**Background**
Builders of machine tools and transfer lines need an AC servo motor for feed axes. It drives a screw or pulley directly, is fed by an amplifier in a separate cabinet, and must hold its axis when power fails. About 6,000 are needed a year. It is a middle-priced industrial product: cost counts, but a stopped line costs more.

**Goals**
- 4.4 kW: 28.4 N m continuously at 1500 rpm, 71.1 N m at peak, and running up to 3000 rpm.
- 1470 N radial load at the shaft tip together with 490 N axial load either way; bearing life of 20,000 h at 1500 rpm.
- With power off, hold at least 1.5 times the rated torque.
- Report absolute position to 17 bits per turn, and keep the turn count through a power cut.
- Let the position sensor be changed without opening the rest of the motor.

**Constraints**
- Machine side: 180 mm square flange, pilot 114.3 +0/-0.025 mm, four 13.5 mm holes on a 200 mm circle.
- Shaft end: 35 mm diameter, 76 mm usable, against a 45 mm shoulder; tip 79 mm ahead of the mounting face; key 10 x 8 x 60; M12 end thread.
- Amplifier: three-phase 200 V, 32.8 A continuous, 84 A peak; 90 V DC for holding; 5 V and a 3.6 V battery for the sensor.
- Cable plugs: threaded round types, insert 24-10 for power and 20-29 for signals, both entering from above.
- At most 310 mm behind the mounting face and 170 mm above the axis with connectors capped. On the other three sides, stay within the flange's square.
- At most 32 kg.
- Coolant splash and chips, 0 to 40 °C. IP67 except at the shaft passage, where an oil seal must be possible as an option.

# The design

**What the brief loads**

The rating is 28.4 N m x 157 rad/s = 4.46 kW. The hard mechanical case is 1470 N at the shaft tip, 79 mm ahead of the face. The brake must hold 1.5 x 28.4 = 42.6 N m.

**Decisions**

1. **Torque from a short rotor.** I choose a permanent-magnet motor with eight poles and twelve wound teeth. The stack is 100 mm long with a 97 mm bore. Rated torque asks for a shear of 28.4 / (π/2 x 0.097² x 0.1) = 19 kPa at the bore, reasonable for a closed finned motor. A distributed winding would also work, but its crossing heads stand some 30 mm out at each end. Tooth coils stand out 15 mm. The other winding would bring the motor to about 307 mm of the 310 allowed, with more copper outside the iron.

2. **Turns matched to the amplifier.** Each tooth has 58 turns of 1.32 mm wire, with four coils in parallel per phase. I estimate 30 A at rated torque, so a wire carries 7.5 A, or 5.5 A/mm². At 3000 rpm the line voltage induced is √3 x 28.4 x 314 / (3 x 30) = 172 V, below the 200 V supply before the winding's own drop, still to be worked out. The peak estimate is 73 N m at 84 A, which leaves little margin.

3. **Magnets that stay on and run smoothly.** Sixteen crowned magnets sit on flats in two rows. Cogging repeats every 15 degrees, so the rows are staggered by 7.5. At 3000 rpm a 48 g magnet pulls with 0.048 x 0.045 x 314² = 213 N, or 0.14 MPa on its glue. An aramid band backs the glue up. It leaves 0.5 mm of running clearance.

4. **A stator held by its frame alone.** The aluminium frame is shrunk on with 0.25 mm of interference. Aluminium outgrows steel by 0.00185 mm/K here, so 0.10 mm remains at 100 °C, an estimated 1000 N m. The loosest pair keeps about 0.02 mm and an estimated 200 N m, still above 71.1. No dowel is needed. Shrinking distorts the frame, so both seats and end faces keep stock and are turned afterwards, true to the stator bore.

5. **Brake between the bearings.** The brake is 44 mm long. Placed ahead of the rear bearing, it gives a bearing span of 197.5 mm. Behind that bearing it would take the same length but cut the span to about 154 mm, raising the front load by a tenth and leaving about 21,000 h of life.

6. **Front bearing locates, rear bearing floats.** The front reaction is 1470 x 299 / 197.5 = 2.23 kN; the rear takes 0.76 kN. The front bearing passes over the 45 mm shoulder, so its bore cannot be smaller: a 6209. With axial load, spring preload and rotor weight, its equivalent load is about 2.48 kN. A catalogue rating near 32 kN gives (32/2.48)³ million turns, about 24,000 h. A 6206 floats at the rear under a 140 N wave spring. The C45 shaft sees 1470 x 65 / 3570 mm³ = 27 MPa in bending at the keyway's inner end. With 9 MPa of shear at peak torque, and both tripled for notches, that makes √(81² + 3 x 27²) = 94 MPa; turned C45 endures about 200.

7. **Seats that do not loosen when warm.** An aluminium front seat would grow 85 x 11e-6 x 60 = 0.06 mm away from its bearing. The flange is therefore cast iron. Iron at the rear would weigh 2.7 times as much as aluminium, so that bracket is aluminium with a pressed-in steel sleeve. Its least grip of 0.07 mm loses 68 x 11e-6 x 70 = 0.05 mm when warm.

8. **Holding without power.** Six springs give 1290 N on two linings of 53 mm mean radius: 1290 x 0.35 x 2 x 0.053 = 48 N m. The magnet pulls 1900 N when hot, by estimate. The disc floats on a square hub with 0.25 mm of play, so sintered hubs need no fitting. The price is 1.2 degrees of backlash.

9. **Connections without soldering on the motor.** Four flat copper rings behind the coil heads collect the coil leads. The phase rings end in M4 screw terminals facing the open rear of the frame. The power receptacle is wired on the bench. Its 5.5 mm² leads pass through a lined window and are screwed down; at 32.8 A they carry 6 A/mm². Earth has its own screw on a bare spot face. The brake leads end in a plug under a small access plate.

10. **Encoder last, under its own cover.** A bought 17-bit optical unit sits on the shaft's stub. Its spring mount allows 0.5 mm of axial movement either way, against 0.17 mm of thermal growth. A loop in the signal lead lets the cover come off before the plug is pulled.

11. **Keeping coolant out.** O-rings seal both spigots, gaskets the covers and receptacles, and bonded washers the screws through the back wall. At the shaft there is a 0.5 mm gap and a 62 mm seat for an optional oil seal.

**How the pieces are made at 6,000 a year**

- Frame: extruded 6063. About 940 m a year carries a die that forms the fins and four screw ports in one section.
- Flange: sand-cast iron, with drafted sides and a cored bore, turned from both sides.
- Rear bracket, retainer, connector block and encoder cover: die-cast A380, with draft and about 0.5 mm of stock on most machined faces.
- Laminations and bus rings: progressive dies. Insulators and bus holder: moulded glass-filled PPS.
- Shaft, rotor cores, bearing sleeve and brake body: turned steel. Brake hub: sintered. Armature and fixed plate: blanked and ground.
- Bought: bearings, magnets, friction disc, brake coil, encoder, receptacles, O-rings and screws. The encoder's signal board and the housing gaskets are made to drawing.

**Order of assembly**

1. Weld the stack; add liners and insulators, wind the coils, slide in the wedges, fit the bus holder and rings, weld the coil leads to them, and impregnate.
2. Shrink on the frame at 150 °C, then turn its ends.
3. Fit the connector block and screw down the phase leads.
4. Build the rotor, balance it, and add the flange and front bearing.
5. Guide the rotor in and tighten the flange.
6. Build the brake into the rear bracket. Pass its plug through the hatch, release the brake, and press the rear bearing home by its inner ring through the 41 mm tail hole.
7. Plug the brake in and close the access plate. Fit encoder and cover, leak-test, and close the port.

For encoder service, only the cover, signal board and encoder come off.

**Check against the brief**

- Rated and peak torque at the amplifier's currents, 3000 rpm, winding temperature at 40 °C: to be tested.
- Bearing life: met by calculation, about 24,000 h against 20,000.
- Holding torque: met by calculation, 48 N m against 42.6 at a friction of 0.35; worn or oily linings to be tested.
- 17-bit position and retained turn count: met by the encoder's rating and its battery supply, but not shown at 91 °C.
- Sensor change: met; the new encoder's angle to the magnets must then be measured and stored.
- Flange, shaft and plug interfaces: met; flange 180 mm, pilot 114.275 to 114.300, holes 13.5 on 200; shaft 35 x 76, shoulder 45, tip at 79, key 10 x 8 x 60, M12; inserts 24-10 and 20-29, facing up.
- Length: met, 277 mm of 310. Height: met, 152 mm of 170 over the power cap. Other three sides: met, 89 mm from the axis against 90.
- Mass: met, 28 kg of 32.
- IP67 except at the shaft: missed at the bearing retainer and at the receptacles, whose class A is not sealed at the pins and must give way to a sealed class; elsewhere to be tested. Oil seal option: met in space, not yet in the shaft's surface; the retainer's joint with the flange has no seal of its own, and its rim stands 0.2 mm off. Liquid through it can reach the brake linings, so before release its spigot must be set in sealing compound, and its tightness is to be tested.
- Cost: not costed; to be priced before release.

Besides the unsealed receptacles, three weak spots remain. Without the optional seal, the shaft gap keeps out coarse chips but not liquid. Below a friction of 42.6 / (1290 x 2 x 0.053) = 0.31 the brake misses its torque, so wet linings could drop a vertical axis on someone. Before release, every motor must therefore be given the oil seal; its drag and wear at 3000 rpm are to be tested. The model still lacks this seal, the hardened and ground land it needs at 7 m/s, and the sealing compound at the retainer's spigot. The encoder board sits behind the brake at an estimated 91 °C, so it needs high-temperature parts: its plug, rated to 85 °C, must be replaced, and the optical unit's limit confirmed by its maker. The brake's backlash lets a stopped axis move slightly before it holds; the buyer must still say whether 1.2 degrees will do, or the hub must fit closer.

design.py (build123d, millimetres) builds the pieces and their assembly, and ends with product, the parts list, where each made piece names the folder of its shop programs. Its other words: bodies: what moves as one, the first standing still; joins: how the copies of a body hold; joints: a tree, each at 0 in the pose drawn; after: joints that move first; stops: copies that meet at the end of a range; springs: their two ends; cables: drawn only; order: each copy with the way it comes from, and how far; show: about six seconds of the product at work; stands: false if it is held, hung or bolted down; mounted: what a wall, door or bench holds; beside: lies by the product; carries: the load of its use; yearly: how many are made in a year; spec: the ratings, loads, sizes and flows of such a product; drives: what moves each axis; tools: tool points with their payload; tolerances: datums, sizes and fits that matter, by piece. Part 1 of 3:

FILE: design.py
"""AC servo motor, 4.4 kW, 28.4 N m at 1500 rpm, with holding brake and absolute encoder.

Pieces on the shaft's line are built with Z along the shaft, rearward, and Y up.
A station (_AT) is a distance behind the mounting face.
"""

from functools import cache
from math import acos, cos, degrees, radians, sin, sqrt, tan

from build123d import *


AXIS_HEIGHT = 90
SKIM, BLEND = 0.5, 0.8  # machining stock and corner radius on die castings
EDGE_BREAK = 0.4  # chamfer on the cut edges that a hand meets
GASKET, GASKET_FITTED = 1, 0.8
PITCH = {2.5: 0.45, 3: 0.5, 4: 0.7, 5: 0.8, 6: 1, 10: 1.5, 12: 1.75}
CLEARANCE = {2.5: 2.7, 3: 3.4, 4: 4.5, 5: 5.5, 6: 6.6, 10: 11}

# Front flange: 180 servo flange, pilot 114.3 +0 -0.025, four 13.5 holes on 200
FLANGE, FLANGE_T, FLANGE_CORNER = 180, 18, 28
MOUNT_PCD, MOUNT_D = 200, 13.5
PILOT_D, PILOT_H = 114.29, 3.2
RELIEF_ID, RELIEF_OD, RELIEF_DEPTH = 124, 156, 1.5
TIE_PCD, TIE_ANGLE, TIE_SINK_D, TIE_SINK = 183, 30, 17.5, 11
RECESS_D, RECESS_AT = 106.6, 6.5
SAND_STOCK, FLANGE_PARTING, FLANGE_DRAFT = 2.5, 2, 1.5
INGATE_W, INGATE_H, INGATE_L = 40, 12, 50
HUB_END, HUB_HOLE, HUB_D, WEB_AT, FLANGE_RIB = 36, 76, 108, 10, 6
HUB_KNEE, HUB_NOSE_D = 22, 94  # the hub's nose reaches in under the coil heads
SEAT_D, SPIGOT_D, SPIGOT_L, SPIGOT_ID = 163, 162.99, 8, 150
SEAT_STOCK = 0.25  # stays on the frame's seats and end faces until it is shrunk on the stator
ORING_D, ORING_CORD, ORING_GROOVE, ORING_FROM_FACE = 160, 2, 2.7, 4

# Bearings: bore, outside, width, ball, count
FRONT_BEARING, FRONT_BEARING_AT = (45, 85, 19, 12, 10), 13  # 6209
REAR_BEARING, REAR_BEARING_AT = (30, 62, 16, 9.5, 9), 212  # 6206
HOUSING_PLAY, BEARING_GRIP = 0.01, 0.01

# Bearing retainer
RETAINER_D, RETAINER_AT, RETAINER_PCD = 106, -2.5, 95
RETAINER_SINK_D, RETAINER_SINK = 9, 5.2
DISH_D, SEAL_D, SEAL_DEPTH, SHAFT_HOLE = 77, 62, 10, 46
RETAINER_WEB, RETAINER_DRAW = 3, 0.2  # the rim stands off its seat, so that the screws clamp the bearing
POCKET_R, POCKET_W, POCKET_DEPTH, POCKET_FROM, POCKET_TO = 45, 8, 4, 5.5, 34.5
RETAINER_TAP = (14, 17)  # thread and drill depth

# Frame
FRAME_L, FRAME_HALF, ARM_HALF, SHELL_R = 157, 89, 55, 86
FRAME_END = FLANGE_T + FRAME_L
FIN_ROWS, FIN_T, EDGE_FIN_T = (0, 7, 14, 22, 30, 38, 46), 2.4, 3
FIN_GAP_DEPTH, BOSS_GAP_DEPTH = 14, 2.5
GROOVE_X, GROOVE_W = 31, 4.8
FLUTE_R, FLUTE_PITCH, TOP_FLUTES, SIDE_FLUTES, CORNER_FLUTES = 0.4, 1.5, 11, 14, 9
EXTRUDED_BORE, STOP_BORE, TIE_THREAD = 158, 160, 27
WINDOW_W, WINDOW_FROM, WINDOW_TO, WINDOW_CORNER = 25, 149, 167, 4.5
GROMMET_T, GROMMET_H = 0.8, 7.5
EARTH_X, EARTH_SPOT_D, EARTH_SPOT, EARTH_WASHER_T = -8, 12, 0.3, 0.8  # a bare spot face under the connector block
FOOT_TAP, RECEPTACLE_TAP = (6.2, 7.5), (6, 6.8)  # M3 thread and drill depths

# Stator: twelve teeth, one needle-wound coil of 58 turns on each, four coils in parallel to a phase; warm, 31 N m at 32.8 A and 73 N m at 84 A
# The 1.32 wire fills 40 % of a slot; at the rated 28.4 N m it carries 30 A and loses 185 W
STATOR_D, STATOR_BORE = 162, 97
STATOR_SHRINK = 0.25  # the frame goes on at 150 C; at 100 C it still grips by 0.1 and holds 1000 N m
STACK_AT, STACK_L, SHEET_T, TEETH = 42, 100, 0.5, 12
SHEETS = round(STACK_L / SHEET_T)
STACK_END = STACK_AT + STACK_L
TOOTH_W, TOOTH_FROM, SLOT_R, SHOE_W, SHOE_AT = 13, 52, 73, 22, 49.5
PEG_R, PEG_D, PEG_L, PEGS = 76.5, 3, 4, 6
PEG_PLAY = 0.6  # takes up the scatter of the moulded ring; the liners' laps centre its saddles on the teeth
WELDS, WELD_W, WELD_R = 6, 4, 79.5  # grooves that keep the stack's weld beads under its outside
LINER_T, LINER_LAP = 0.25, 3  # the liner stands out of the stack at both ends and laps the insulators
INSULATOR_R, INSULATOR_WALL, SADDLE_H, COIL_WALL_H = 79, 2, 5, 14
COIL_FLANGE_AT, COIL_FLANGE_W, COIL_FLANGE_H = 49.2, 19, 11
WIRE_D, COIL_FROM, COIL_KNEE, NEEDLE_LANE = 1.32, 52.3, 69, 3.5  # the lane between two coils passes a winding needle of 3
WEDGE_T, WEDGE_W, WEDGE_LAP = 0.8, 7.6, 6

# Bus holder: rings U, V, W and star lie in grooves of their own behind the coil heads; the phase rings end in screw terminals
HOLDER_LIFT, HOLDER_FLOOR, HOLDER_R, HOLDER_SKIRT, HOLDER_KEY_W, HOLDER_KEY_H = 1.5, 1.5, 76.5, 5, 6, 3
HOLDER_AT = STACK_END + COIL_WALL_H + HOLDER_LIFT
BUS_T, BUS_W, BUS_PLAY, BUS_PITCH, STAR_R, BUS_RIB_H, BUS_OVERRUN = 1.2, 4, 0.3, 5.8, 72, 2.8, 4
BUS_R = [STAR_R - k * BUS_PITCH for k in (1, 2, 3, 0)]
BUS_AT = HOLDER_AT + HOLDER_FLOOR
JOINT_HOLE, JOINT_WINDOW = 1.5, 3.6
TERMINAL_Y, TERMINAL_PITCH, TERMINAL_D, TERMINAL_HOLE, BARRIER_T, BARRIER_H = 42, 12, 9, 4.3, 1.5, 7
NUT_AF, NUT_H, NUT_BOSS_D = 7, 3.2, 10.4  # ISO 4032 M4
LUG_D, LUG_T, LUG_REACH, LUG_RISE, BARREL_D, BARREL_L, FLAG_REACH = 8, 1.2, 13, 3.6, 5.6, 7, 8  # crimp terminals for 5.5 mm2
POWER_LEAD_D, BRAKE_WIRE_D = 3.5, 1.4

# Rotor: eight poles in two staggered rows
POLES, STAGGER = 8, 7.5
CORE_D, CORE_FLATS, CORE_BORE, CORE_SHRINK, CORE_EDGE = 90, 84, 50, 0.06, 0.8
CORE_L = STACK_L / 2
MAGNET_W, MAGNET_T, MAGNET_EDGE, BAND_D = 30, 5.5, 1.8, 96

# Shaft: end 35 +0.01, keyway for a key ISO 773 10 x 8, end thread M12 x 25
SHAFT_OUT, SHAFT_D, SHAFT_END_L, SHOULDER_D = 79, 35, 76, 44.95
KEY_W, KEY_H, KEY_L, KEYWAY_DEPTH, KEYWAY_L = 10, 8, 60, 5, 65
END_CENTRE = 13
END_TAP = (25, 31)  # thread and drill depth
COLLAR_D, HUB_SEAT_D, REAR_NECK_D, TAIL_D, STUB_D = 54, 38, 36, 20, 10
FRONT_CLIP, HUB_CLIP, CLIP_T, CLIP_GROOVE = (42.5, 53), (36, 46), 1.75, 1.85  # groove and outside
STUB_AT, STUB_END, STUB_TAP, STUB_CENTRE = 236, 247, (12, 15), 5.2

# Rear bracket
BRACKET_L, BRACKET_PLATE, BRACKET_R, BRACKET_KNEE, BRACKET_BACK, BACK_R = 62, 5.5, 84, 33.5, 51, 73
BRACKET_END = FRAME_END + BRACKET_L
BOSS_L, BOSS_FROM, LUG_FROM, LUG_TO = 41, 27.5, 27.5, 43
BRACKET_FIN_ROWS = [row for row in FIN_ROWS if row < BOSS_FROM] + [-row for row in FIN_ROWS if row]
BRACKET_FIN_T, FIN_KNEE, FIN_TIP, FIN_TIP_R, FIN_END_R, FIN_L, FIN_BLEND = 3.3, 35, 87.5, 90, 76, 54.5, 4
BULGE_ANGLE, BULGE_W, BULGE_L = 148, 28, 58.5
PORT_R, PORT_ANGLE, PORT_SEAT = 72, 230, 47.5  # a screw shuts the port for the leak test
BULGE_WALL, PORT_PAD_D, PORT_TAP = 3.5, 16, (9.5, 11.5)
HATCH, HATCH_AT, HATCH_TOP, HATCH_T, HATCH_SCREWS = 40, 20.5, 89.5, 1.5, 30
HATCH_WINDOW, HATCH_RECESS, HATCH_RECESS_DEPTH = 22, 34.5, 10
BRACKET_BORE_R, BRACKET_WALL, BRACKET_HUB_R, HUB_RELIEF_R, TAIL_HOLE = 78.3, 4.5, 38, 44.2, 42  # the tail hole passes a press sleeve to the bearing's inner ring
SLEEVE_D, SLEEVE_GRIP, SLEEVE_PLAY, SLEEVE_L, SPRING_ROOM = 68, 0.1, 0.01, 19, 3  # the sleeve's bore is sized last, bored after pressing in
SLEEVE_END = REAR_BEARING_AT + REAR_BEARING[2] + SPRING_ROOM
BRAKE_SCREW_R, BRAKE_SCREW_ANGLE, BRAKE_SCREW_SEAT, BRAKE_SINK_D, BRAKE_PAD_D, SEAL_WASHER_T = 65, 35, 44, 12, 18, 1
DOWEL_R, DOWEL_D, DOWEL_L, DOWEL_GRIP, DOWEL_PLAY, DOWEL_PAD_D = 57, 4, 16, 0.02, 0.2, 11  # clocks the brake in the bracket
HATCH_TAP = (7, 8.3)
SPRING_WASHERS = {4: (4.1, 7, 1.2), 10: (10.2, 16, 2.5)}  # DIN 7980: bore, outside, thickness
CAPTIVE_WASHER = {2.5: 0.6, 3: 0.8, 4: 0.9}  # thickness of the spring washer on a pan head screw

# Holding brake: six springs of 215 N on two linings of 53 mean radius hold 48 N m at a friction of 0.35
BRAKE_D, BRAKE_BORE, BRAKE_L, BRAKE_END = 142, 52, 26, 215
BRAKE_PILOT, BRAKE_PILOT_PLAY, BRAKE_DOWEL_HOLE = 4.5, 0.1, 5.5  # a recess centres the brake on the end of the bearing sleeve
BRAKE_AT = BRAKE_END - BRAKE_L
BRAKE_GAP, ARMATURE_T, DISC_T, PLATE_T = 0.25, 7.8, 5, 4.8
ARMATURE_AT = BRAKE_AT - BRAKE_GAP - ARMATURE_T
DISC_AT = ARMATURE_AT - DISC_T
PLATE_AT = DISC_AT - PLATE_T
PLATE_BORE, PLATE_SINK_D, DISC_D, LINING_ID = 82, 11.2, 116, 96
DISC_BOSS_D, DISC_BOSS_OUT, DISC_GRIP, DISC_RECESS_D = 68, 7, 8, 62  # the disc's square bore lies wholly on the hub
BRAKE_COIL_ID, BRAKE_COIL_OD, BRAKE_COIL_DEPTH = 82, 112, 18
BRAKE_SPRINGS, SPRING_R, SPRING_D, SPRING_WIRE, SPRING_POCKET_D, SPRING_POCKET = 6, 63.5, 10, 2, 10.6, 16
SPACER_R, SPACER_D, SPACER_ANGLE, SPACER_PLAY = 64, 10, 20, 0.3
SPACER_L = BRAKE_AT - DISC_AT
SPACER_TAP, BRAKE_TAP = (9, 12), (11, 14)
BRAKE_LEAD_D, BRAKE_LEAD_AT = 5, FRAME_END + HATCH_AT - BRAKE_AT  # under the middle of the access plate
SOCKET_H, SOCKET_FLOOR, PLUG_W, PLUG_T, PLUG_H = 5.5, 1.5, 9, 5, 16
HUB_AT, HUB_L, HUB_PLAY, HUB_CORNER, HUB_LEAD_IN, HUB_KEY_L = 155.5, 24, 0.1, 12, 1, 22
DISC_SQUARE, DISC_PLAY = 48, 0.25  # the disc floats on the hub as sintered, with 1.2 degrees of backlash
HUB_SQUARE = DISC_SQUARE - DISC_PLAY

# Encoder cover
COVER_AT, MOTOR_END = BRACKET_END + GASKET_FITTED, 277
COVER_L = MOTOR_END - COVER_AT
COVER_FLANGE_R, COVER_FLANGE_T, COVER_HALF, COVER_FLAT = 46, 6, 48, 22
COVER_SCREW_R, COVER_SCREW_ANGLE, COVER_LUG = 50, 58, 5.6
CUP_R = 41.8
CUP_WALL = 3.2
COVER_FINS, COVER_FIN_PITCH, COVER_FIN_T, SLANT_FINS = 5, 8.5, 2.9, (33, 43, 53)
TURRET_W, TURRET_FLANGE_W, TURRET_TOP = 40, 42, 65.5
TURRET_HOLE, TURRET_HOLE_DEPTH = 30, 11
COVER_TAP = (8.5, 10.5)

# Encoder
ENCODER_D, ENCODER_L, ENCODER_HUB, ENCODER_WEB, WING_R, WING_T = 56, 19.5, 18, 5.5, 28, 0.3
LEAF_ID, LEAF_OD, LEAF_LIFT, WING_W = 38, 46, 1.5, 9  # the mount's ring stands clear of both the bracket and the housing
POST_R, POST_H, POST_ANGLE, BOARD_T = 23, 3, 45, 1.6
BOARD_AT = BRACKET_END + ENCODER_L + POST_H
PLUG_Y = 22

# Connector block and receptacles
BLOCK_AT, BLOCK_W, BLOCK_L, BLOCK_H = 139, 46, 45, 30
BLOCK_BORE, LEAD_POCKET_END, LEAD_POCKET_H = 40, 19.5, 8
DUCT_W, DUCT_END, DUCT_H, DUCT_WALL, FOOT_H, FOOT_SCREW_Y = 19, 31.5, 28, 3.3, 6, 26.5
BLOCK_BASE = AXIS_HEIGHT + FRAME_HALF + GASKET_FITTED
SIGNAL_AT = 257
# MS3102 box receptacles: flange, hole square, flange thickness, thread, height, rear barrel
POWER = (44.5, 34.9, 3.2, 38.1, 20.5, 34.9)  # shell 24; the thread 1 1/2-18 UNEF is plain
SIGNAL = (38.1, 29.4, 3.2, 31.75, 21.5, 28.6)  # shell 20; the thread 1 1/4-18 UNEF is plain
POWER_PIN_R, CUP_DEPTH = 10.3, 14
POWER_TURN = 90  # the receptacle's key stands to the side, so that pins A, B and C face the lead window
POWER_CAP, SIGNAL_CAP = (40, 25.5), (35, 23)  # outside, height
LABEL_W, LABEL_L, LABEL_AT = 26, 37, 77


def polar(radius, angle):
    return radius * cos(radians(angle)), radius * sin(radians(angle))


def circle_of(radius, count, start=0):
    return [polar(radius, start + k * 360 / count) for k in range(count)]


def square_of(side, x=0, y=0):
    return [(x + i * side / 2, y + j * side / 2) for i, j in ((1, 1), (-1, 1), (-1, -1), (1, -1))]


def lean(length, angle):
    return length * tan(radians(angle))


TIES = circle_of(TIE_PCD / 2, 4, TIE_ANGLE)
MOUNTS = circle_of(MOUNT_PCD / 2, 4, 45)
RETAINER_SCREWS = circle_of(RETAINER_PCD / 2, 4, 45)
COVER_SCREWS = circle_of(COVER_SCREW_R, 4, COVER_SCREW_ANGLE)
BRAKE_SCREWS = circle_of(BRAKE_SCREW_R, 4, BRAKE_SCREW_ANGLE)
SPRINGS = circle_of(SPRING_R, BRAKE_SPRINGS, SPACER_ANGLE - 180 / BRAKE_SPRINGS)
SPACERS = circle_of(SPACER_R, 3, SPACER_ANGLE)
PEG_HOLES = circle_of(PEG_R, PEGS)
WINGS = circle_of(WING_R, 2)
POSTS = circle_of(POST_R, 4, POST_ANGLE)
POWER_SCREWS = square_of(POWER[1])
SHORT_SCREWS, LONG_SCREWS = POWER_SCREWS[:2], POWER_SCREWS[2:]  # the front two run through the block into the frame
FOOT_SCREWS = [(side * POWER[1] / 2, FOOT_SCREW_Y) for side in (1, -1)]
POWER_INSERT = {pin: 60 - k * 60 for k, pin in enumerate("ABCDEF")}  # insert 24-10, degrees: clockwise on the mating face, with the key (+Y) between F and A; G in the middle is free
POWER_PINS = {pin: polar(POWER_PIN_R, angle + POWER_TURN) for pin, angle in POWER_INSERT.items()}
DOWEL, PORT = (0, DOWEL_R), polar(PORT_R, PORT_ANGLE)
TERMINALS = [(k * TERMINAL_PITCH, TERMINAL_Y) for k in (1, 0, -1)]  # U, V, W, under pins A, B, C
JOINTS = [circle_of(r, TEETH // 3, k * 360 / TEETH) for k, r in enumerate(BUS_R[:3])] + [circle_of(STAR_R, TEETH)]  # where the coils' leads meet each ring


def half_section(points):
    """The half section of a round piece, from (radius, z) points."""
    with BuildSketch(Plane.XZ) as section:
        with BuildLine():
            Polyline(points, close=True)
        make_face()
    return section.sketch


def ring_section(bore, outside, start, end, edge=0.0):
    """The half section of a plain ring, with its four edges chamfered."""
    with BuildSketch(Plane.XZ) as section:
        with Locations((bore / 2, start)):
            Rectangle((outside - bore) / 2, end - start, align=Align.MIN)
        if edge:
            chamfer(section.vertices(), edge)
    return section.sketch


def rounded_box(x0, x1, y0, y1, corner, plane):
    with BuildSketch(plane) as box:
        with Locations(((x0 + x1) / 2, (y0 + y1) / 2)):
            RectangleRounded(abs(x1 - x0), abs(y1 - y0), corner)
    return box.sketch


def discs(points, d, plane):
    with BuildSketch(plane) as spots:
        with Locations(points):
            Circle(d / 2)
    return spots.sketch


def level(z):
    return Plane.XY.offset(z)


def top_face(height):
    """The plane that looks up (+Y) at that height; its y runs toward the front (-Z)."""
    return Plane(origin=(0, height, 0), x_dir=(1, 0, 0), z_dir=(0, 1, 0))


@cache
def tapped_hole(d, depths):
    """A blind tapped hole from z = 0 down: thread, tap drill and drill point."""
    thread, drilled = depths
    core = round(d - PITCH[d], 1) / 2
    with BuildPart() as hole:
        revolve(half_section([(0, 0), (d / 2, 0), (d / 2, -thread), (core, -thread), (core, -drilled), (0, -drilled - lean(core, 20))]), Axis.Z)
    return hole.part


def spigot_profile(face, way):
    """A housing spigot with its O-ring groove, from the joint face to the tip."""
    r, root = SPIGOT_D / 2, ORING_D / 2
    steps = [(r, 0), (r, ORING_FROM_FACE - ORING_GROOVE / 2), (root, ORING_FROM_FACE - ORING_GROOVE / 2), (root, ORING_FROM_FACE + ORING_GROOVE / 2),
             (r, ORING_FROM_FACE + ORING_GROOVE / 2), (r, SPIGOT_L - 0.6), (r - 0.6, SPIGOT_L)]
    return [(radius, face + way * z) for radius, z in steps]


# ---------------------------------------------------------------- housing

FRONT_SEAT_R = (FRONT_BEARING[1] + HOUSING_PLAY) / 2
FRONT_BEARING_END = FRONT_BEARING_AT + FRONT_BEARING[2]
FLANGE_BORE = [(RECESS_D / 2 + 0.4, -PILOT_H), (RECESS_D / 2, 0.4 - PILOT_H), (RECESS_D / 2, RECESS_AT), (FRONT_SEAT_R + 0.6, RECESS_AT), (FRONT_SEAT_R, RECESS_AT + 0.6),
               (FRONT_SEAT_R, FRONT_BEARING_END), (HUB_HOLE / 2, FRONT_BEARING_END), (HUB_HOLE / 2, HUB_END + 1)]
FLANGE_FACE = [(PILOT_D / 2 - 0.5, -PILOT_H), (PILOT_D / 2, 0.5 - PILOT_H), (PILOT_D / 2, 0), (FLANGE, 0)]
FLANGE_CORE = [(RECESS_D / 2 - SAND_STOCK, -SAND_STOCK - PILOT_H), (RECESS_D / 2 - SAND_STOCK - 0.3, RECESS_AT - SAND_STOCK), (FRONT_SEAT_R - SAND_STOCK + 0.4, RECESS_AT - SAND_STOCK),
               (FRONT_SEAT_R - SAND_STOCK - 0.4, FRONT_BEARING_END - SAND_STOCK), (HUB_HOLE / 2 - SAND_STOCK + 0.2, FRONT_BEARING_END - SAND_STOCK), (HUB_HOLE / 2 - SAND_STOCK, HUB_END)]


@cache
def flange_outside():
    """The sand casting without its cored bore."""
    front, rear, tip = -SAND_STOCK, FLANGE_T + SAND_STOCK, FLANGE_T + SPIGOT_L + SAND_STOCK
    hub, nose, spigot, pilot = HUB_D / 2, HUB_NOSE_D / 2, SPIGOT_D / 2 + SAND_STOCK, PILOT_D / 2 + SAND_STOCK
    with BuildPart() as casting:
        for end in (front, rear):
            extrude(rounded_box(-FLANGE / 2, FLANGE / 2, -FLANGE / 2, FLANGE / 2, FLANGE_CORNER, level(FLANGE_PARTING)), end - FLANGE_PARTING, taper=FLANGE_DRAFT)
        revolve(half_section([(0, front - PILOT_H), (pilot, front - PILOT_H), (pilot + 0.5, front), (pilot + 0.5, rear), (spigot + 0.5, rear), (spigot, tip), (0, tip)]), Axis.Z)
        fillet([e for e in casting.edges().filter_by(GeomType.CIRCLE) if spigot < e.radius and abs(e.arc_center.Z - rear) < 0.01], 2)
        with BuildSketch(Plane.XZ) as relief:
            Polygon((RELIEF_ID / 2 - 0.8, front), (RELIEF_ID / 2 + 0.3, RELIEF_DEPTH), (RELIEF_OD / 2 - 0.3, RELIEF_DEPTH), (RELIEF_OD / 2 + 0.8, front), align=None)
            fillet(relief.vertices().group_by(Axis.Y)[-1], 2)
        revolve(axis=Axis.Z, mode=Mode.SUBTRACT)
        # Ring pocket between hub and spigot, with four ribs
        with BuildSketch(Plane.XZ) as pocket:
            Polygon((hub, WEB_AT), (SPIGOT_ID / 2 - 1, WEB_AT), (SPIGOT_ID / 2, tip), (nose + 0.3, tip), (hub - 0.6, HUB_KNEE), align=None)
            fillet(pocket.vertices().group_by(Axis.Y)[0], 4)
        revolve(axis=Axis.Z, mode=Mode.SUBTRACT)
        revolve(half_section([(0, tip), (nose + 0.3, tip), (nose - 0.2, HUB_END), (0, HUB_END)]), Axis.Z)
        for angle in range(0, 360, 90):
            extrude(rounded_box(hub - 4, SPIGOT_ID / 2 + 3, -FLANGE_RIB / 2 - 0.5, FLANGE_RIB / 2 + 0.5, 1, level(WEB_AT - 1).rotated((0, 0, angle))), FLANGE_T - WEB_AT + 3, taper=2.5)
    return casting.part


def flange_ingate():
    """At the lower edge; its stub is milled flush."""
    with BuildPart() as ingate:
        extrude(rounded_box(-INGATE_W / 2, INGATE_W / 2, -FLANGE / 2 - INGATE_L, 5 - FLANGE / 2, 2, level(FLANGE_PARTING)), INGATE_H, taper=5)
    return ingate.part


def make_front_flange():
    tip = FLANGE_T + SPIGOT_L
    with BuildPart() as flange:
        add(flange_ingate())
        split(bisect_by=top_face(-FLANGE / 2))
        add(flange_outside())
        revolve(half_section([(0, -10), (0, -PILOT_H), *FLANGE_FACE, (FLANGE, -10)]), Axis.Z, mode=Mode.SUBTRACT)
        revolve(half_section([(0, -PILOT_H), *FLANGE_BORE, (0, HUB_END + 1)]), Axis.Z, mode=Mode.SUBTRACT)
        revolve(half_section([(FLANGE, FLANGE_T), *spigot_profile(FLANGE_T, 1), (SPIGOT_ID / 2 - 3, tip), (SPIGOT_ID / 2 - 3, HUB_END), (FLANGE, HUB_END)]), Axis.Z, mode=Mode.SUBTRACT)
        extrude(discs(MOUNTS, MOUNT_D, Plane.XY), FLANGE_T, mode=Mode.SUBTRACT)
        extrude(discs(TIES, CLEARANCE[10], Plane.XY), FLANGE_T, mode=Mode.SUBTRACT)
        extrude(discs(TIES, TIE_SINK_D, Plane.XY), TIE_SINK, mode=Mode.SUBTRACT)
        # The rim and the open holes' mouths are broken on both faces
        for z, mouths in ((0, (MOUNT_D, TIE_SINK_D)), (FLANGE_T, (MOUNT_D,))):
            face = flange.faces().filter_by(Plane.XY).filter_by_position(Axis.Z, z - 0.01, z + 0.01).sort_by(SortBy.AREA)[-1]
            chamfer(face.outer_wire().edges() + [e for e in face.edges().filter_by(GeomType.CIRCLE) if round(2 * e.radius, 1) in mouths], EDGE_BREAK)
        with Locations([Pos(x, y, RECESS_AT) * Rot(180, 0, 0) for x, y in RETAINER_SCREWS]):
            add(tapped_hole(5, RETAINER_TAP), mode=Mode.SUBTRACT)
    return flange.part


RIM_T, RETAINER_L = RECESS_AT - RETAINER_AT - RETAINER_DRAW, FRONT_BEARING_AT - RETAINER_AT
RETAINER_SPIGOT_R = FRONT_BEARING[1] / 2 - 0.03
RETAINER_BACK = [(RETAINER_SPIGOT_R - 0.5, RETAINER_L), (RETAINER_SPIGOT_R, RETAINER_L - 0.5), (RETAINER_SPIGOT_R, RIM_T), (RETAINER_D / 2 + 1, RIM_T)]
SEAL_SEAT = [(SEAL_D / 2, 0), (SEAL_D / 2, SEAL_DEPTH), (SHAFT_HOLE / 2, SEAL_DEPTH), (SHAFT_HOLE / 2, RETAINER_L)]  # takes the optional oil seal 45 x 62


@cache
def retainer_casting():
    rim, seal, spigot, hole, web = RETAINER_D / 2, SEAL_D / 2 - SKIM, RETAINER_SPIGOT_R + SKIM, SHAFT_HOLE / 2 - SKIM, SEAL_DEPTH + RETAINER_WEB
    with BuildPart() as casting:
        with BuildSketch(Plane.XZ) as section:
            Polygon((rim - 0.9, 0), (rim - 0.3, 0.6), (rim, RIM_T + SKIM), (spigot + 0.2, RIM_T + SKIM), (spigot, RETAINER_L + SKIM), (spigot - 3.8, RETAINER_L + SKIM), (spigot - 4.4, RIM_T - 1.8), (seal + 3.6, RIM_T - 1.8),
                    (seal + 3.2, web), (hole, web), (hole - 0.2, RIM_T + SKIM), (seal - 0.4, RIM_T + SKIM), (seal, 4.5), (DISH_D / 2 - 0.5, 1.2), (DISH_D / 2, 0), align=None)
            fillet([v for v in section.vertices() if seal - 1 < v.X < rim - 1 and 4 < v.Y < web - 1], BLEND)
        revolve(axis=Axis.Z)
        for start in (k * 90 + a for k in range(4) for a in (POCKET_FROM, 90 - POCKET_TO)):
            add(retainer_pocket(start), mode=Mode.SUBTRACT)
        # Ejector pads in the four side pockets
        with Locations([(*polar(POCKET_R, side + way * (POCKET_FROM + POCKET_TO) / 2), POCKET_DEPTH) for side in (0, 180) for way in (1, -1)]):
            Cylinder(2.8, 0.8)
        extrude(discs(RETAINER_SCREWS, 5, Plane.XY), RIM_T + SKIM, taper=3, mode=Mode.SUBTRACT)
    return casting.part


def retainer_pocket(start):
    with BuildPart() as pocket:
        for depth, draft in ((0, 0), (POCKET_DEPTH, 0.5)):
            with BuildSketch(level(depth)) as outline:
                with BuildLine():
                    a, b = start + draft * 1.3, start + POCKET_TO - POCKET_FROM - draft * 1.3
                    inner = CenterArc((0, 0), POCKET_R - POCKET_W / 2 + draft, a, b - a)
                    outer = CenterArc((0, 0), POCKET_R + POCKET_W / 2 - draft, a, b - a)
                    Line(inner @ 0, outer @ 0)
                    Line(inner @ 1, outer @ 1)
                make_face()
                fillet(outline.vertices(), 1.8 - draft)
        loft(ruled=True)
        fillet(pocket.edges().group_by(Axis.Z)[-1], 0.6)
    return pocket.part


def make_bearing_retainer():
    with BuildPart() as retainer:
        add(retainer_casting())
        revolve(half_section([(0, RETAINER_L + 1), (0, RETAINER_L), *RETAINER_BACK, (RETAINER_D / 2 + 1, RETAINER_L + 1)]), Axis.Z, mode=Mode.SUBTRACT)
        revolve(half_section([(0, 0), *SEAL_SEAT, (0, RETAINER_L)]), Axis.Z, mode=Mode.SUBTRACT)
        extrude(discs(RETAINER_SCREWS, CLEARANCE[5], Plane.XY), RIM_T, mode=Mode.SUBTRACT)
        extrude(discs(RETAINER_SCREWS, RETAINER_SINK_D, Plane.XY), RETAINER_SINK, mode=Mode.SUBTRACT)
    return retainer.part


@cache
def frame_section():
    """The extruded section: finned sides, grooved top and bottom, fluted corners, four screw ports."""
    rows = sorted({way * row for row in FIN_ROWS for way in (1, -1)})
    walls = [EDGE_FIN_T - ARM_HALF, *(row + way * FIN_T / 2 for row in rows for way in (-1, 1)), ARM_HALF - EDGE_FIN_T]
    corner = sqrt(SHELL_R**2 - ARM_HALF**2)
    flutes = [(GROOVE_X + 4 + k * FLUTE_PITCH, FRAME_HALF) for k in range(TOP_FLUTES)]
    flutes += [spot for k in range(1, SIDE_FLUTES + 1) for spot in ((ARM_HALF, corner + k * FLUTE_PITCH), (corner + k * FLUTE_PITCH, ARM_HALF))]
    flutes += [polar(SHELL_R, 45 + degrees(FLUTE_PITCH / SHELL_R) * (k - (CORNER_FLUTES - 1) / 2)) for k in range(CORNER_FLUTES)]
    with BuildSketch() as section:
        Circle(SHELL_R)
        RectangleRounded(2 * ARM_HALF, 2 * FRAME_HALF, 1)
        Rectangle(2 * FRAME_HALF, 2 * ARM_HALF)
        for low, high in zip(walls[::2], walls[1::2]):
            middle, gap = (low + high) / 2, high - low
            depth = BOSS_GAP_DEPTH if abs(middle - TIES[0][1]) < 8 else min(FRAME_HALF - sqrt(SHELL_R**2 - middle**2), FIN_GAP_DEPTH)
            with Locations((FRAME_HALF, middle), (-FRAME_HALF, -middle)):
                RectangleRounded(2 * depth, gap, 1.2, mode=Mode.SUBTRACT)
        with GridLocations(2 * GROOVE_X, 2 * FRAME_HALF, 2, 2):
            RectangleRounded(GROOVE_W, 2 * (FRAME_HALF - sqrt(SHELL_R**2 - GROOVE_X**2)), 1.2, mode=Mode.SUBTRACT)
        fillet([v for v in section.vertices() if abs(abs(v.X) - FRAME_HALF) < 0.01], 0.8)
        with Locations([(i * x, j * y) for x, y in flutes for i in (1, -1) for j in (1, -1)]):
            Circle(FLUTE_R, mode=Mode.SUBTRACT)
        Circle(EXTRUDED_BORE / 2, mode=Mode.SUBTRACT)
        with Locations(TIES):
            Circle((10 - PITCH[10]) / 2, mode=Mode.SUBTRACT)
    return section.sketch


FRAME_BORE = [(SEAT_D / 2 + 0.6, 0), (SEAT_D / 2, 1.5), (SEAT_D / 2, SPIGOT_L), (SEAT_D / 2 - SEAT_STOCK, SPIGOT_L),
              (STATOR_D / 2, SPIGOT_L + 4), (STATOR_D / 2, STACK_END - FLANGE_T), (STOP_BORE / 2, STACK_END - FLANGE_T),
              (STOP_BORE / 2, FRAME_L - SPIGOT_L - 5), (SEAT_D / 2, FRAME_L - SPIGOT_L - 1), (SEAT_D / 2, FRAME_L - 1.5), (SEAT_D / 2 + 0.6, FRAME_L)]
FOOT_TAPS = [(x, BLOCK_AT - FLANGE_T + y) for x, y in FOOT_SCREWS + LONG_SCREWS]
EARTH_TAP = (-EARTH_X, BLOCK_AT - FLANGE_T)


def make_frame():
    top = top_face(FRAME_HALF)
    with BuildPart() as frame:
        extrude(frame_section(), FRAME_L)
        revolve(half_section([(0, 0), *FRAME_BORE, (0, FRAME_L)]), Axis.Z, mode=Mode.SUBTRACT)
        extrude(discs(TIES, 10, Plane.XY), TIE_THREAD, mode=Mode.SUBTRACT)
        extrude(discs(TIES, 10, level(FRAME_L)), -TIE_THREAD, mode=Mode.SUBTRACT)
        extrude(rounded_box(-WINDOW_W / 2, WINDOW_W / 2, FLANGE_T - WINDOW_FROM, FLANGE_T - WINDOW_TO, WINDOW_CORNER, top), -12, mode=Mode.SUBTRACT)
        for d, depth in ((4, 12), (EARTH_SPOT_D, EARTH_SPOT)):
            extrude(discs([(EARTH_TAP[0], -EARTH_TAP[1])], d, top), -depth, mode=Mode.SUBTRACT)
        with Locations([top.location * Pos(x, -z) for x, z in FOOT_TAPS]):
            add(tapped_hole(3, FOOT_TAP), mode=Mode.SUBTRACT)
    return frame.part


def cover_outline(plane):
    """The joint face between bracket and encoder cover: round, with flats, four lugs and the receptacle's turret."""
    x, y = COVER_SCREWS[0]
    with BuildSketch(plane) as outline:
        Circle(COVER_FLANGE_R)
        for angle in range(0, 360, 90):
            with Locations(Rot(0, 0, angle) * Pos((x + COVER_LUG - COVER_FLAT) / 2, COVER_HALF / 2)):
                RectangleRounded(x + COVER_LUG + COVER_FLAT, COVER_HALF, 3)
        with Locations((0, TURRET_TOP / 2)):
            RectangleRounded(TURRET_FLANGE_W, TURRET_TOP, 1)
    return outline.sketch


def cover_seat(start, end, grow):
    """That outline without the turret, as a drafted block, `grow` larger at its start."""
    x, y = COVER_SCREWS[0]
    with BuildPart() as seat:
        revolve(half_section([(0, start), (COVER_FLANGE_R + grow, start), (COVER_FLANGE_R + grow - lean(end - start, 1.5), end), (0, end)]), Axis.Z)
        for angle in range(0, 360, 90):
            extrude(rounded_box(-COVER_FLAT - grow, x + COVER_LUG + grow, 0, COVER_HALF + grow, 3, level(start).rotated((0, 0, angle))), end - start, taper=1.5)
    return seat.part


def bracket_fin(row):
    """A side fin: straight to its knee, then sloping in, and rounded into a low rib on the back wall."""
    tip, end, root = min(FIN_TIP, sqrt(FIN_TIP_R**2 - row**2)), sqrt(FIN_END_R**2 - row**2), COVER_FLANGE_R
    with BuildPart() as fin:
        with BuildSketch(Plane.XZ.offset(-row)) as side:
            Polygon((root, 1), (tip, 1), (tip - lean(FIN_KNEE, 1), FIN_KNEE), (end, FIN_L), (root + 1.5, FIN_L), (root, BRACKET_BACK - 1), align=None)
            fillet([v for v in side.vertices() if v.X > end - 1 and v.Y > 1.5], FIN_BLEND)
        extrude(amount=BRACKET_FIN_T, both=True)
        extrude(rounded_box(30, 100, row - BRACKET_FIN_T / 2, row + BRACKET_FIN_T / 2, 1, Plane.XY), FIN_L + 1, taper=0.75, mode=Mode.INTERSECT)
        fillet([e for e in fin.edges() if e.length > 10 and e.center().X > end and 2 < e.center().Z < BRACKET_BACK - 1], 0.7)
    return fin.part


def bracket_bulge():
    """A raised part of the back wall, between its rim and the cover's seat."""
    start = BRACKET_BACK - 1
    with BuildPart() as bulge:
        extrude(rounded_box(BRACKET_HUB_R, BRACKET_R, -BULGE_W / 2, BULGE_W / 2, 2, level(start).rotated((0, 0, BULGE_ANGLE))), BULGE_L - start, taper=3)
        extrude(discs([(0, 0)], 2 * BACK_R - 0.5, level(start)), BULGE_L - start, taper=3, mode=Mode.INTERSECT)
        fillet([e for e in bulge.edges() if e.center().Z > start + 1 and Vector(e.center().X, e.center().Y).length > COVER_FLANGE_R], 1.5)
    return bulge.part


def bulge_core(floor):
    """Hollows the bulge, round a boss for the cover's screw."""
    half, top = BULGE_W / 2 - BULGE_WALL, BULGE_L - BULGE_WALL + 0.5
    with BuildPart() as core:
        extrude(rounded_box(BRACKET_HUB_R + 2, BACK_R - BULGE_WALL - 1, -half, half, 3, level(floor - 1).rotated((0, 0, BULGE_ANGLE))), top - floor + 1, taper=3)
        extrude(discs([COVER_SCREWS[1]], 8.5, level(top)), floor + 2 - top, taper=3, mode=Mode.SUBTRACT)
    return core.part


BRAKE_SEAT = BRAKE_END - FRAME_END
SLEEVE_SEAT = SLEEVE_END - FRAME_END


@cache
def bracket_room():
    """The inside of the rear bracket as cast."""
    front, floor, seat, relief = -SPIGOT_L - SKIM, BRACKET_BACK - BRACKET_WALL, BRAKE_SEAT - SKIM, BRACKET_L - 3
    bore = SLEEVE_D / 2 - 0.3
    with BuildPart() as room:
        with BuildSketch(Plane.XZ) as section:
            Polygon((0, front), (BRACKET_BORE_R, front), (BRACKET_BORE_R - 1.1, BRACKET_KNEE + 2), (BACK_R - 2.5, floor), (HUB_RELIEF_R, floor), (HUB_RELIEF_R - 0.6, relief), (BRACKET_HUB_R + 0.9, relief),
                    (BRACKET_HUB_R, seat), (bore, seat), (bore - 0.8, SLEEVE_SEAT - SKIM), (TAIL_HOLE / 2, SLEEVE_SEAT - SKIM), (TAIL_HOLE / 2 - 0.5, BRACKET_L + SKIM), (0, BRACKET_L + SKIM), align=None)
            fillet([v for v in section.vertices() if v.X > BRACKET_HUB_R and v.Y >= floor], 1.2)
        revolve(axis=Axis.Z)
        with PolarLocations(0, 4, BRAKE_SCREW_ANGLE):
            add(brake_pad(seat, floor, relief), mode=Mode.SUBTRACT)
        extrude(discs([DOWEL], DOWEL_PAD_D, level(floor + 1)), seat - 1 - floor, taper=3, mode=Mode.SUBTRACT)
        extrude(discs([PORT], PORT_PAD_D, level(floor + 1)), BRAKE_SEAT - floor, taper=3, mode=Mode.SUBTRACT)
        add(bulge_core(floor))
    return room.part


def brake_pad(seat, floor, relief):
    """A round pad for the brake, tied to the hub by a rib."""
    with BuildPart() as pad:
        extrude(discs([(BRAKE_SCREW_R, 0)], BRAKE_PAD_D, level(floor + 1)), seat - 1 - floor, taper=3)
        extrude(rounded_box(BRACKET_HUB_R - 3, BRAKE_SCREW_R, -2.5, 2.5, 1.5, level(relief + 1)), seat + 1 - relief, taper=2)
    return pad.part


def hatch_core():
    """The window and the recess between the screws under the access plate, drawn by a slide."""
    half, arm, top = HATCH_WINDOW / 2 + 0.2, HATCH_RECESS / 2, top_face(HATCH_TOP + 4)
    with BuildPart() as core:
        extrude(rounded_box(-half, half, -HATCH_AT - half, half - HATCH_AT, 4, top), -22, taper=2.5)
        for x, z in ((arm, half + 0.6), (half + 0.6, arm)):
            extrude(rounded_box(-x, x, -HATCH_AT - z, z - HATCH_AT, 2.5, top), -4 - HATCH_RECESS_DEPTH, taper=3)
    return core.part


def tie_cores():
    """The four screw holes, left as cast."""
    with BuildPart() as cores:
        extrude(discs(TIES, CLEARANCE[10] + 2 * lean(BOSS_L, 1.5), level(-SKIM)), BOSS_L + SKIM, taper=1.5)
    return cores.part


@cache
def bracket_outside():
    front, back = level(-SKIM), BRACKET_L + SKIM
    spigot = SPIGOT_D / 2 + SKIM
    with BuildPart() as outside:
        revolve(half_section([(0, -SPIGOT_L - SKIM), (spigot - 0.2, -SPIGOT_L - SKIM), (spigot + 0.1, -SKIM), (SHELL_R, -SKIM), (SHELL_R - 0.2, BRACKET_PLATE), (BRACKET_R, BRACKET_PLATE),
                              (BRACKET_R - 0.7, BRACKET_KNEE), (BACK_R, BRACKET_BACK), (0, BRACKET_BACK)]), Axis.Z)
        for angle in range(0, 360, 90):
            side = front.rotated((0, 0, angle))
            extrude(rounded_box(40, FRAME_HALF, -LUG_TO if angle == 90 else -ARM_HALF, ARM_HALF, 2, side), BRACKET_PLATE + SKIM, taper=1.5)
            extrude(rounded_box(40, FRAME_HALF, BOSS_FROM, ARM_HALF, 2, side), BOSS_L + SKIM, taper=1.5)
        extrude(rounded_box(LUG_FROM, LUG_TO + 1, 55, FRAME_HALF, 2, front), BOSS_L + SKIM, taper=1.5)
        extrude(rounded_box(-HATCH / 2 - 1.2, HATCH / 2 + 1.2, 55, HATCH_TOP + 1.1, 2, front), BOSS_L + SKIM, taper=1)
        with PolarLocations(0, 2):
            add([bracket_fin(row) for row in BRACKET_FIN_ROWS])
        add([cover_seat(BRACKET_BACK - 1, back, 0.3), bracket_bulge()])
        extrude(discs([PORT], BRAKE_SINK_D + 1.4, level(BRACKET_KNEE)), PORT_SEAT + SKIM - BRACKET_KNEE, taper=3)
        extrude(rounded_box(-TURRET_FLANGE_W / 2 - 0.3, TURRET_FLANGE_W / 2 + 0.3, 20, TURRET_TOP + 0.3, 1.5, level(BRACKET_BACK - 1)), back - BRACKET_BACK + 1, taper=1.5)
        # Cored from the back
        extrude(rounded_box(CUP_WALL - TURRET_W / 2, TURRET_W / 2 - CUP_WALL, COVER_FLANGE_R + 1, TURRET_TOP - 4, 3, level(back)), BRACKET_BACK - back, taper=3, mode=Mode.SUBTRACT)
        extrude(discs(BRAKE_SCREWS, BRAKE_SINK_D - 0.6, level(BRACKET_BACK)), BRAKE_SCREW_SEAT + SKIM - BRACKET_BACK, taper=3, mode=Mode.SUBTRACT)
        extrude(discs(BRAKE_SCREWS, CLEARANCE[6] - 0.6, level(BRAKE_SCREW_SEAT + SKIM)), BRAKE_SEAT - 2 * SKIM - BRAKE_SCREW_SEAT, taper=3, mode=Mode.SUBTRACT)
        extrude(discs([PORT], BRAKE_SINK_D - 0.6, level(BRACKET_BACK)), PORT_SEAT + SKIM - BRACKET_BACK, taper=3, mode=Mode.SUBTRACT)
        extrude(discs([PORT], 4.4, level(PORT_SEAT + SKIM)), BRAKE_SEAT + 2 - PORT_SEAT, taper=3, mode=Mode.SUBTRACT)
        extrude(discs(COVER_SCREWS, 3, level(back)), -COVER_TAP[0], taper=3.3, mode=Mode.SUBTRACT)
        extrude(discs([DOWEL], DOWEL_D - 0.8, level(BRACKET_BACK)), BRAKE_SEAT + 2 - BRACKET_BACK, taper=2.5, mode=Mode.SUBTRACT)
        extrude(rounded_box(LUG_FROM + 3.5, LUG_TO - 2.5, FRAME_HALF - 14, FRAME_HALF - 4, 3, level(BOSS_L)), BRACKET_PLATE - BOSS_L, taper=1.6, mode=Mode.SUBTRACT)
        for angle in range(0, 360, 90):
            boss = level(BOSS_L).rotated((0, 0, angle))
            extrude(rounded_box(FRAME_HALF - 13.5, FRAME_HALF - 4, BOSS_FROM + 3, BOSS_FROM + 10.5, 3, boss), -32, taper=1.6, mode=Mode.SUBTRACT)
            extrude(discs([(TIES[0][0] - 11.5, ARM_HALF - 6.5)], 6.6, boss), -32, taper=1.7, mode=Mode.SUBTRACT)
    return outside.part


@cache
def bracket_casting():
    with BuildPart() as casting:
        add(bracket_outside())
        add([bracket_room(), hatch_core(), tie_cores()], mode=Mode.SUBTRACT)
    return casting.part


BRACKET_BORE = [(BRAKE_D / 2 + 2, BRAKE_SEAT - 1), (BRAKE_D / 2 + 0.5, BRAKE_SEAT), (SLEEVE_D / 2 + 0.5, BRAKE_SEAT), (SLEEVE_D / 2, BRAKE_SEAT + 0.5), (SLEEVE_D / 2, SLEEVE_SEAT), (TAIL_HOLE / 2 - 1, SLEEVE_SEAT)]
HATCH_TAPS = square_of(HATCH_SCREWS, 0, HATCH_AT)


def make_rear_bracket():
    top = top_face(HATCH_TOP)
    with BuildPart() as bracket:
        add(bracket_casting())
        revolve(half_section([(FLANGE, 0), *spigot_profile(0, -1), (0, -SPIGOT_L), (0, -10), (FLANGE, -10)]), Axis.Z, mode=Mode.SUBTRACT)
        revolve(half_section([(0, BRAKE_SEAT - 1), *BRACKET_BORE, (0, SLEEVE_SEAT)]), Axis.Z, mode=Mode.SUBTRACT)
        extrude(discs([(0, 0)], FLANGE, level(BRACKET_L)), 2, mode=Mode.SUBTRACT)
        extrude(rounded_box(-HATCH, HATCH, -BRACKET_BACK, 5, 1, top), 4, mode=Mode.SUBTRACT)
        extrude(discs(BRAKE_SCREWS, CLEARANCE[6], level(BRAKE_SEAT)), BRACKET_BACK - BRAKE_SEAT, mode=Mode.SUBTRACT)
        extrude(discs(BRAKE_SCREWS, BRAKE_SINK_D, level(BRAKE_SCREW_SEAT)), BRACKET_L - BRAKE_SCREW_SEAT, mode=Mode.SUBTRACT)
        extrude(discs([PORT], BRAKE_SINK_D, level(PORT_SEAT)), BRACKET_L - PORT_SEAT, mode=Mode.SUBTRACT)
        with Locations((*PORT, PORT_SEAT)):
            add(tapped_hole(6, PORT_TAP), mode=Mode.SUBTRACT)
        extrude(discs([DOWEL], DOWEL_D - DOWEL_GRIP, level(BRAKE_SEAT)), BRACKET_BACK - BRAKE_SEAT, mode=Mode.SUBTRACT)
        extrude(discs(WINGS, 3, level(SLEEVE_SEAT)), BRACKET_L - SLEEVE_SEAT, mode=Mode.SUBTRACT)
        with Locations([(x, y, BRACKET_L) for x, y in COVER_SCREWS]):
            add(tapped_hole(4, COVER_TAP), mode=Mode.SUBTRACT)
        with Locations([top.location * Pos(x, -z) for x, z in HATCH_TAPS]):
            add(tapped_hole(3, HATCH_TAP), mode=Mode.SUBTRACT)
    return bracket.part

def make_bearing_sleeve():
    """Steel seat of the floating bearing; its end stands out of the bracket as the brake's pilot."""
    with BuildPart() as sleeve:
        revolve(ring_section(REAR_BEARING[1] + SLEEVE_PLAY, SLEEVE_D + SLEEVE_GRIP, 0, SLEEVE_L, 0.5), Axis.Z)
    return sleeve.part


@cache
def cover_room():
    """The inside of the encoder cover."""
    inside, half, depth = CUP_R - CUP_WALL, TURRET_W / 2 - CUP_WALL, COVER_L - CUP_WALL
    with BuildPart() as room:
        extrude(discs([(0, 0)], 2 * inside, level(-SKIM)), depth + SKIM, taper=1.6)
        fillet(room.edges().sort_by(Axis.Z)[-1], 1.5)
        extrude(rounded_box(-half, half, 10, TURRET_TOP - 7.8, 2.5, level(-SKIM)), depth + SKIM, taper=1.6)
        extrude(rounded_box(-11, 11, 10, TURRET_TOP - 3.5, 2.5, level(-SKIM)), depth + SKIM, taper=1.6)
    return room.part


@cache
def cover_outside():
    front, length = level(-SKIM), COVER_L + SKIM
    rows = [(k - COVER_FINS // 2) * COVER_FIN_PITCH for k in range(COVER_FINS)]
    fins = [(side, row, COVER_HALF) for side in (0, 180, 270) for row in rows]
    fins += [(side + angle, 0, COVER_FLANGE_R) for side in (0, 180) for slant in SLANT_FINS for angle in (slant, -slant)]
    with BuildPart() as fin:
        extrude(rounded_box(-15, 0, -COVER_FIN_T / 2, COVER_FIN_T / 2, 1.4, level(1)), COVER_L - 1, taper=0.8)
        fillet(fin.edges().group_by(Axis.Z)[-1], BLEND)
    with BuildPart() as turret:
        extrude(rounded_box(-TURRET_W / 2 - 0.3, TURRET_W / 2 + 0.3, 20, TURRET_TOP + 1, 2, front), length, taper=0.9)
        fillet(turret.edges().group_by(Axis.Z)[-1], 1.2)
    with BuildPart() as outside:
        extrude(discs([(0, 0)], 2 * CUP_R, front), length, taper=1.5)
        fillet(outside.edges().sort_by(Axis.Z)[-1], 1.5)
        add(cover_seat(-SKIM, COVER_FLANGE_T, 0))
        add(turret.part)
        extrude(rounded_box(-TURRET_FLANGE_W / 2, TURRET_FLANGE_W / 2, 20, TURRET_TOP + 0.8, 1.5, front), COVER_FLANGE_T + SKIM, taper=1.5)
        with Locations([Rot(0, 0, angle) * Pos(tip - 0.2, row) for angle, row, tip in fins]):
            add(fin.part)
    return outside.part


def cover_casting():
    with BuildPart() as casting:
        add(cover_outside())
        add(cover_room(), mode=Mode.SUBTRACT)
    return casting.part


SIGNAL_TAPS = square_of(SIGNAL[1], 0, SIGNAL_AT - COVER_AT)


def make_encoder_cover():
    top = top_face(TURRET_TOP)
    with BuildPart() as cover:
        add(cover_casting())
        extrude(discs([(0, 0)], FLANGE, Plane.XY), -2, mode=Mode.SUBTRACT)
        extrude(rounded_box(-TURRET_W, TURRET_W, -COVER_L - 5, 5, 1, top), 3, mode=Mode.SUBTRACT)
        extrude(discs([(0, COVER_AT - SIGNAL_AT)], TURRET_HOLE, top), -TURRET_HOLE_DEPTH, mode=Mode.SUBTRACT)
        extrude(discs(COVER_SCREWS, CLEARANCE[4], Plane.XY), COVER_FLANGE_T, mode=Mode.SUBTRACT)
        with Locations([top.location * Pos(x, -z) for x, z in SIGNAL_TAPS]):
            add(tapped_hole(3, RECEPTACLE_TAP), mode=Mode.SUBTRACT)
    return cover.part


@cache
def block_room():
    """The bore under the receptacle, the way of the leads to the frame's window, the duct and four cored corners, all drawn downward."""
    base, half, window = level(-SKIM), DUCT_W / 2 - DUCT_WALL, WINDOW_W / 2
    with BuildPart() as room:
        extrude(discs(POWER_SCREWS, 6, base), BLOCK_H - 7.7, taper=2.2)
        fillet([e for e in room.edges() if e.center().Z > BLOCK_H - 9], BLEND)
        extrude(discs([(0, 0)], BLOCK_BORE, base), BLOCK_H + SKIM, taper=1.8)
        extrude(rounded_box(-half, half, 10, DUCT_END - DUCT_WALL, 2.5, base), DUCT_H - DUCT_WALL + SKIM, taper=2)
        extrude(rounded_box(-window, window, 5, LEAD_POCKET_END, 2.5, base), LEAD_POCKET_H + SKIM, taper=3.4)
        extrude(rounded_box(-window - 0.2, window + 0.2, 5, DUCT_END - DUCT_WALL + 0.2, 4, base), FOOT_H / 2 + SKIM, taper=5)
    return room.part


@cache
def block_outside():
    base = level(-SKIM)
    with BuildPart() as outside:
        extrude(rounded_box(-DUCT_W / 2, DUCT_W / 2, 0, DUCT_END, 2, base), DUCT_H + SKIM, taper=0.9)
        fillet(outside.edges().group_by(Axis.Z)[-1], 1.2)
        extrude(rounded_box(-BLOCK_W / 2, BLOCK_W / 2, -BLOCK_L / 2, BLOCK_L / 2, 2, base), BLOCK_H + SKIM, taper=0.9)
        extrude(rounded_box(-BLOCK_W / 2, BLOCK_W / 2, 0, DUCT_END, 2, base), FOOT_H + SKIM, taper=0.9)
    return outside.part


def block_casting():
    with BuildPart() as casting:
        add(block_outside())
        add(block_room(), mode=Mode.SUBTRACT)
    return casting.part


def make_connector_block():
    """Built upright: Z up, Y rearward."""
    with BuildPart() as block:
        add(block_casting())
        extrude(discs([(0, 0)], 2 * BLOCK_W, Plane.XY), -2, mode=Mode.SUBTRACT)
        extrude(discs(FOOT_SCREWS, CLEARANCE[3], Plane.XY), FOOT_H, mode=Mode.SUBTRACT)
        extrude(discs(LONG_SCREWS, CLEARANCE[3], Plane.XY), BLOCK_H, mode=Mode.SUBTRACT)
        with Locations([(x, y, BLOCK_H) for x, y in SHORT_SCREWS]):
            add(tapped_hole(3, RECEPTACLE_TAP), mode=Mode.SUBTRACT)
    return block.part


def make_access_plate():
    with BuildPart() as plate:
        with BuildSketch():
            RectangleRounded(HATCH, HATCH, 3)
            with GridLocations(HATCH_SCREWS, HATCH_SCREWS, 2, 2):
                Circle(CLEARANCE[3] / 2, mode=Mode.SUBTRACT)
        extrude(amount=HATCH_T)
    return plate.part


def make_access_gasket():
    with BuildPart() as gasket:
        with BuildSketch():
            RectangleRounded(HATCH, HATCH, 3)
            RectangleRounded(HATCH_WINDOW, HATCH_WINDOW, 4, mode=Mode.SUBTRACT)
            with GridLocations(HATCH_SCREWS, HATCH_SCREWS, 2, 2):
                Circle(CLEARANCE[3] / 2, mode=Mode.SUBTRACT)
        extrude(amount=GASKET)
    return gasket.part


def make_block_gasket():
    with BuildSketch() as opening:
        Circle(BLOCK_BORE / 2)
        add(rounded_box(-WINDOW_W / 2, WINDOW_W / 2, 0, WINDOW_TO - BLOCK_AT, WINDOW_CORNER, Plane.XY))
        fillet([v for v in opening.vertices() if abs(Vector(v).length - BLOCK_BORE / 2) < 0.01 and v.Y > 1], 1)
    with BuildPart() as gasket:
        with BuildSketch():
            add(rounded_box(-BLOCK_W / 2, BLOCK_W / 2, -BLOCK_L / 2, DUCT_END, 2, Plane.XY))
            add(opening.sketch, mode=Mode.SUBTRACT)
            with Locations(LONG_SCREWS + FOOT_SCREWS):
                Circle(CLEARANCE[3] / 2, mode=Mode.SUBTRACT)
        extrude(amount=GASKET)
    return gasket.part


def make_cover_gasket():
    half = TURRET_W / 2 - CUP_WALL
    with BuildPart() as gasket:
        extrude(cover_outline(Plane.XY), GASKET)
        extrude(discs([(0, 0)], 2 * (CUP_R - CUP_WALL), Plane.XY), GASKET, mode=Mode.SUBTRACT)
        extrude(rounded_box(-half, half, 10, TURRET_TOP - 3.5, 3, Plane.XY), GASKET, mode=Mode.SUBTRACT)
        extrude(discs(COVER_SCREWS, CLEARANCE[4], Plane.XY), GASKET, mode=Mode.SUBTRACT)
    return gasket.part


# ---------------------------------------------------------------- stator

def slot_side(inset=0.0):
    """One wall of the slot after the tooth on +X: the shoe's lip, the tooth's root, and a point behind the slot's bottom."""
    return [(SHOE_AT + inset * 0.9, SHOE_W / 2 + inset * 0.5), (TOOTH_FROM + inset * 0.6, TOOTH_W / 2 + inset), (STATOR_D / 2, TOOTH_W / 2 + inset)]


def slot_shape(side, radius, corner=0.0):
    """That wall and its mirror image on the next tooth, closed by a round bottom."""
    with BuildSketch() as slot:
        Polygon(*side, *(Vector(u, -v).rotate(Axis.Z, 360 / TEETH) for u, v in reversed(side)), align=None)
        Circle(radius, mode=Mode.INTERSECT)
        if corner:
            fillet([v for v in slot.vertices() if Vector(v).length > radius - 0.01], corner)
    return slot.sketch


@cache
def slot_outline():
    return slot_shape([(STATOR_BORE / 2 - 3, SHOE_W / 2 - 0.8), *slot_side()], SLOT_R, LINER_T)


def weld_grooves():
    """Behind the teeth that have no peg hole."""
    return [rounded_box(WELD_R, STATOR_D / 2 + 0.6, -WELD_W / 2, WELD_W / 2, 0.4, Plane.XY.rotated((0, 0, (k + 0.5) * 360 / WELDS))) for k in range(WELDS)]


def make_lamination():
    with BuildPart() as lamination:
        with BuildSketch():
            Circle((STATOR_D + STATOR_SHRINK) / 2)
            Circle(STATOR_BORE / 2, mode=Mode.SUBTRACT)
            with PolarLocations(0, TEETH):
                add(slot_outline(), mode=Mode.SUBTRACT)
            add(weld_grooves(), mode=Mode.SUBTRACT)
            with Locations(PEG_HOLES):
                Circle(PEG_D / 2, mode=Mode.SUBTRACT)
        extrude(amount=SHEET_T)
    return lamination.part


def make_slot_liner():
    with BuildPart() as liner:
        with BuildSketch():
            add(slot_shape(slot_side(), SLOT_R, LINER_T))
            add(slot_shape([slot_side(-LINER_T)[0], *slot_side(LINER_T)], SLOT_R - LINER_T), mode=Mode.SUBTRACT)
        extrude(amount=STACK_L + 2 * LINER_LAP)
    return liner.part


def wedge_points():
    """A T about +X: its head shuts the slot's mouth behind the shoes, and its web parts the two phases."""
    lip, root = (Vector(u, v).rotate(Axis.Z, -180 / TEETH) for u, v in slot_side(LINER_T)[:2])
    edge = lip.X + (root.X - lip.X) * (WEDGE_W / 2 + lip.Y) / (lip.Y - root.Y)
    half = [(lip.X, lip.Y), (edge, -WEDGE_W / 2), (edge + WEDGE_T, -WEDGE_W / 2), (edge + WEDGE_T, -WEDGE_T / 2), (SLOT_R - LINER_T - 0.1, -WEDGE_T / 2)]
    return half + [(x, -y) for x, y in reversed(half)]


def make_slot_wedge():
    with BuildPart() as wedge:
        with BuildSketch():
            Polygon(*wedge_points(), align=None)
        extrude(amount=STACK_L + 2 * WEDGE_LAP)
    return wedge.part
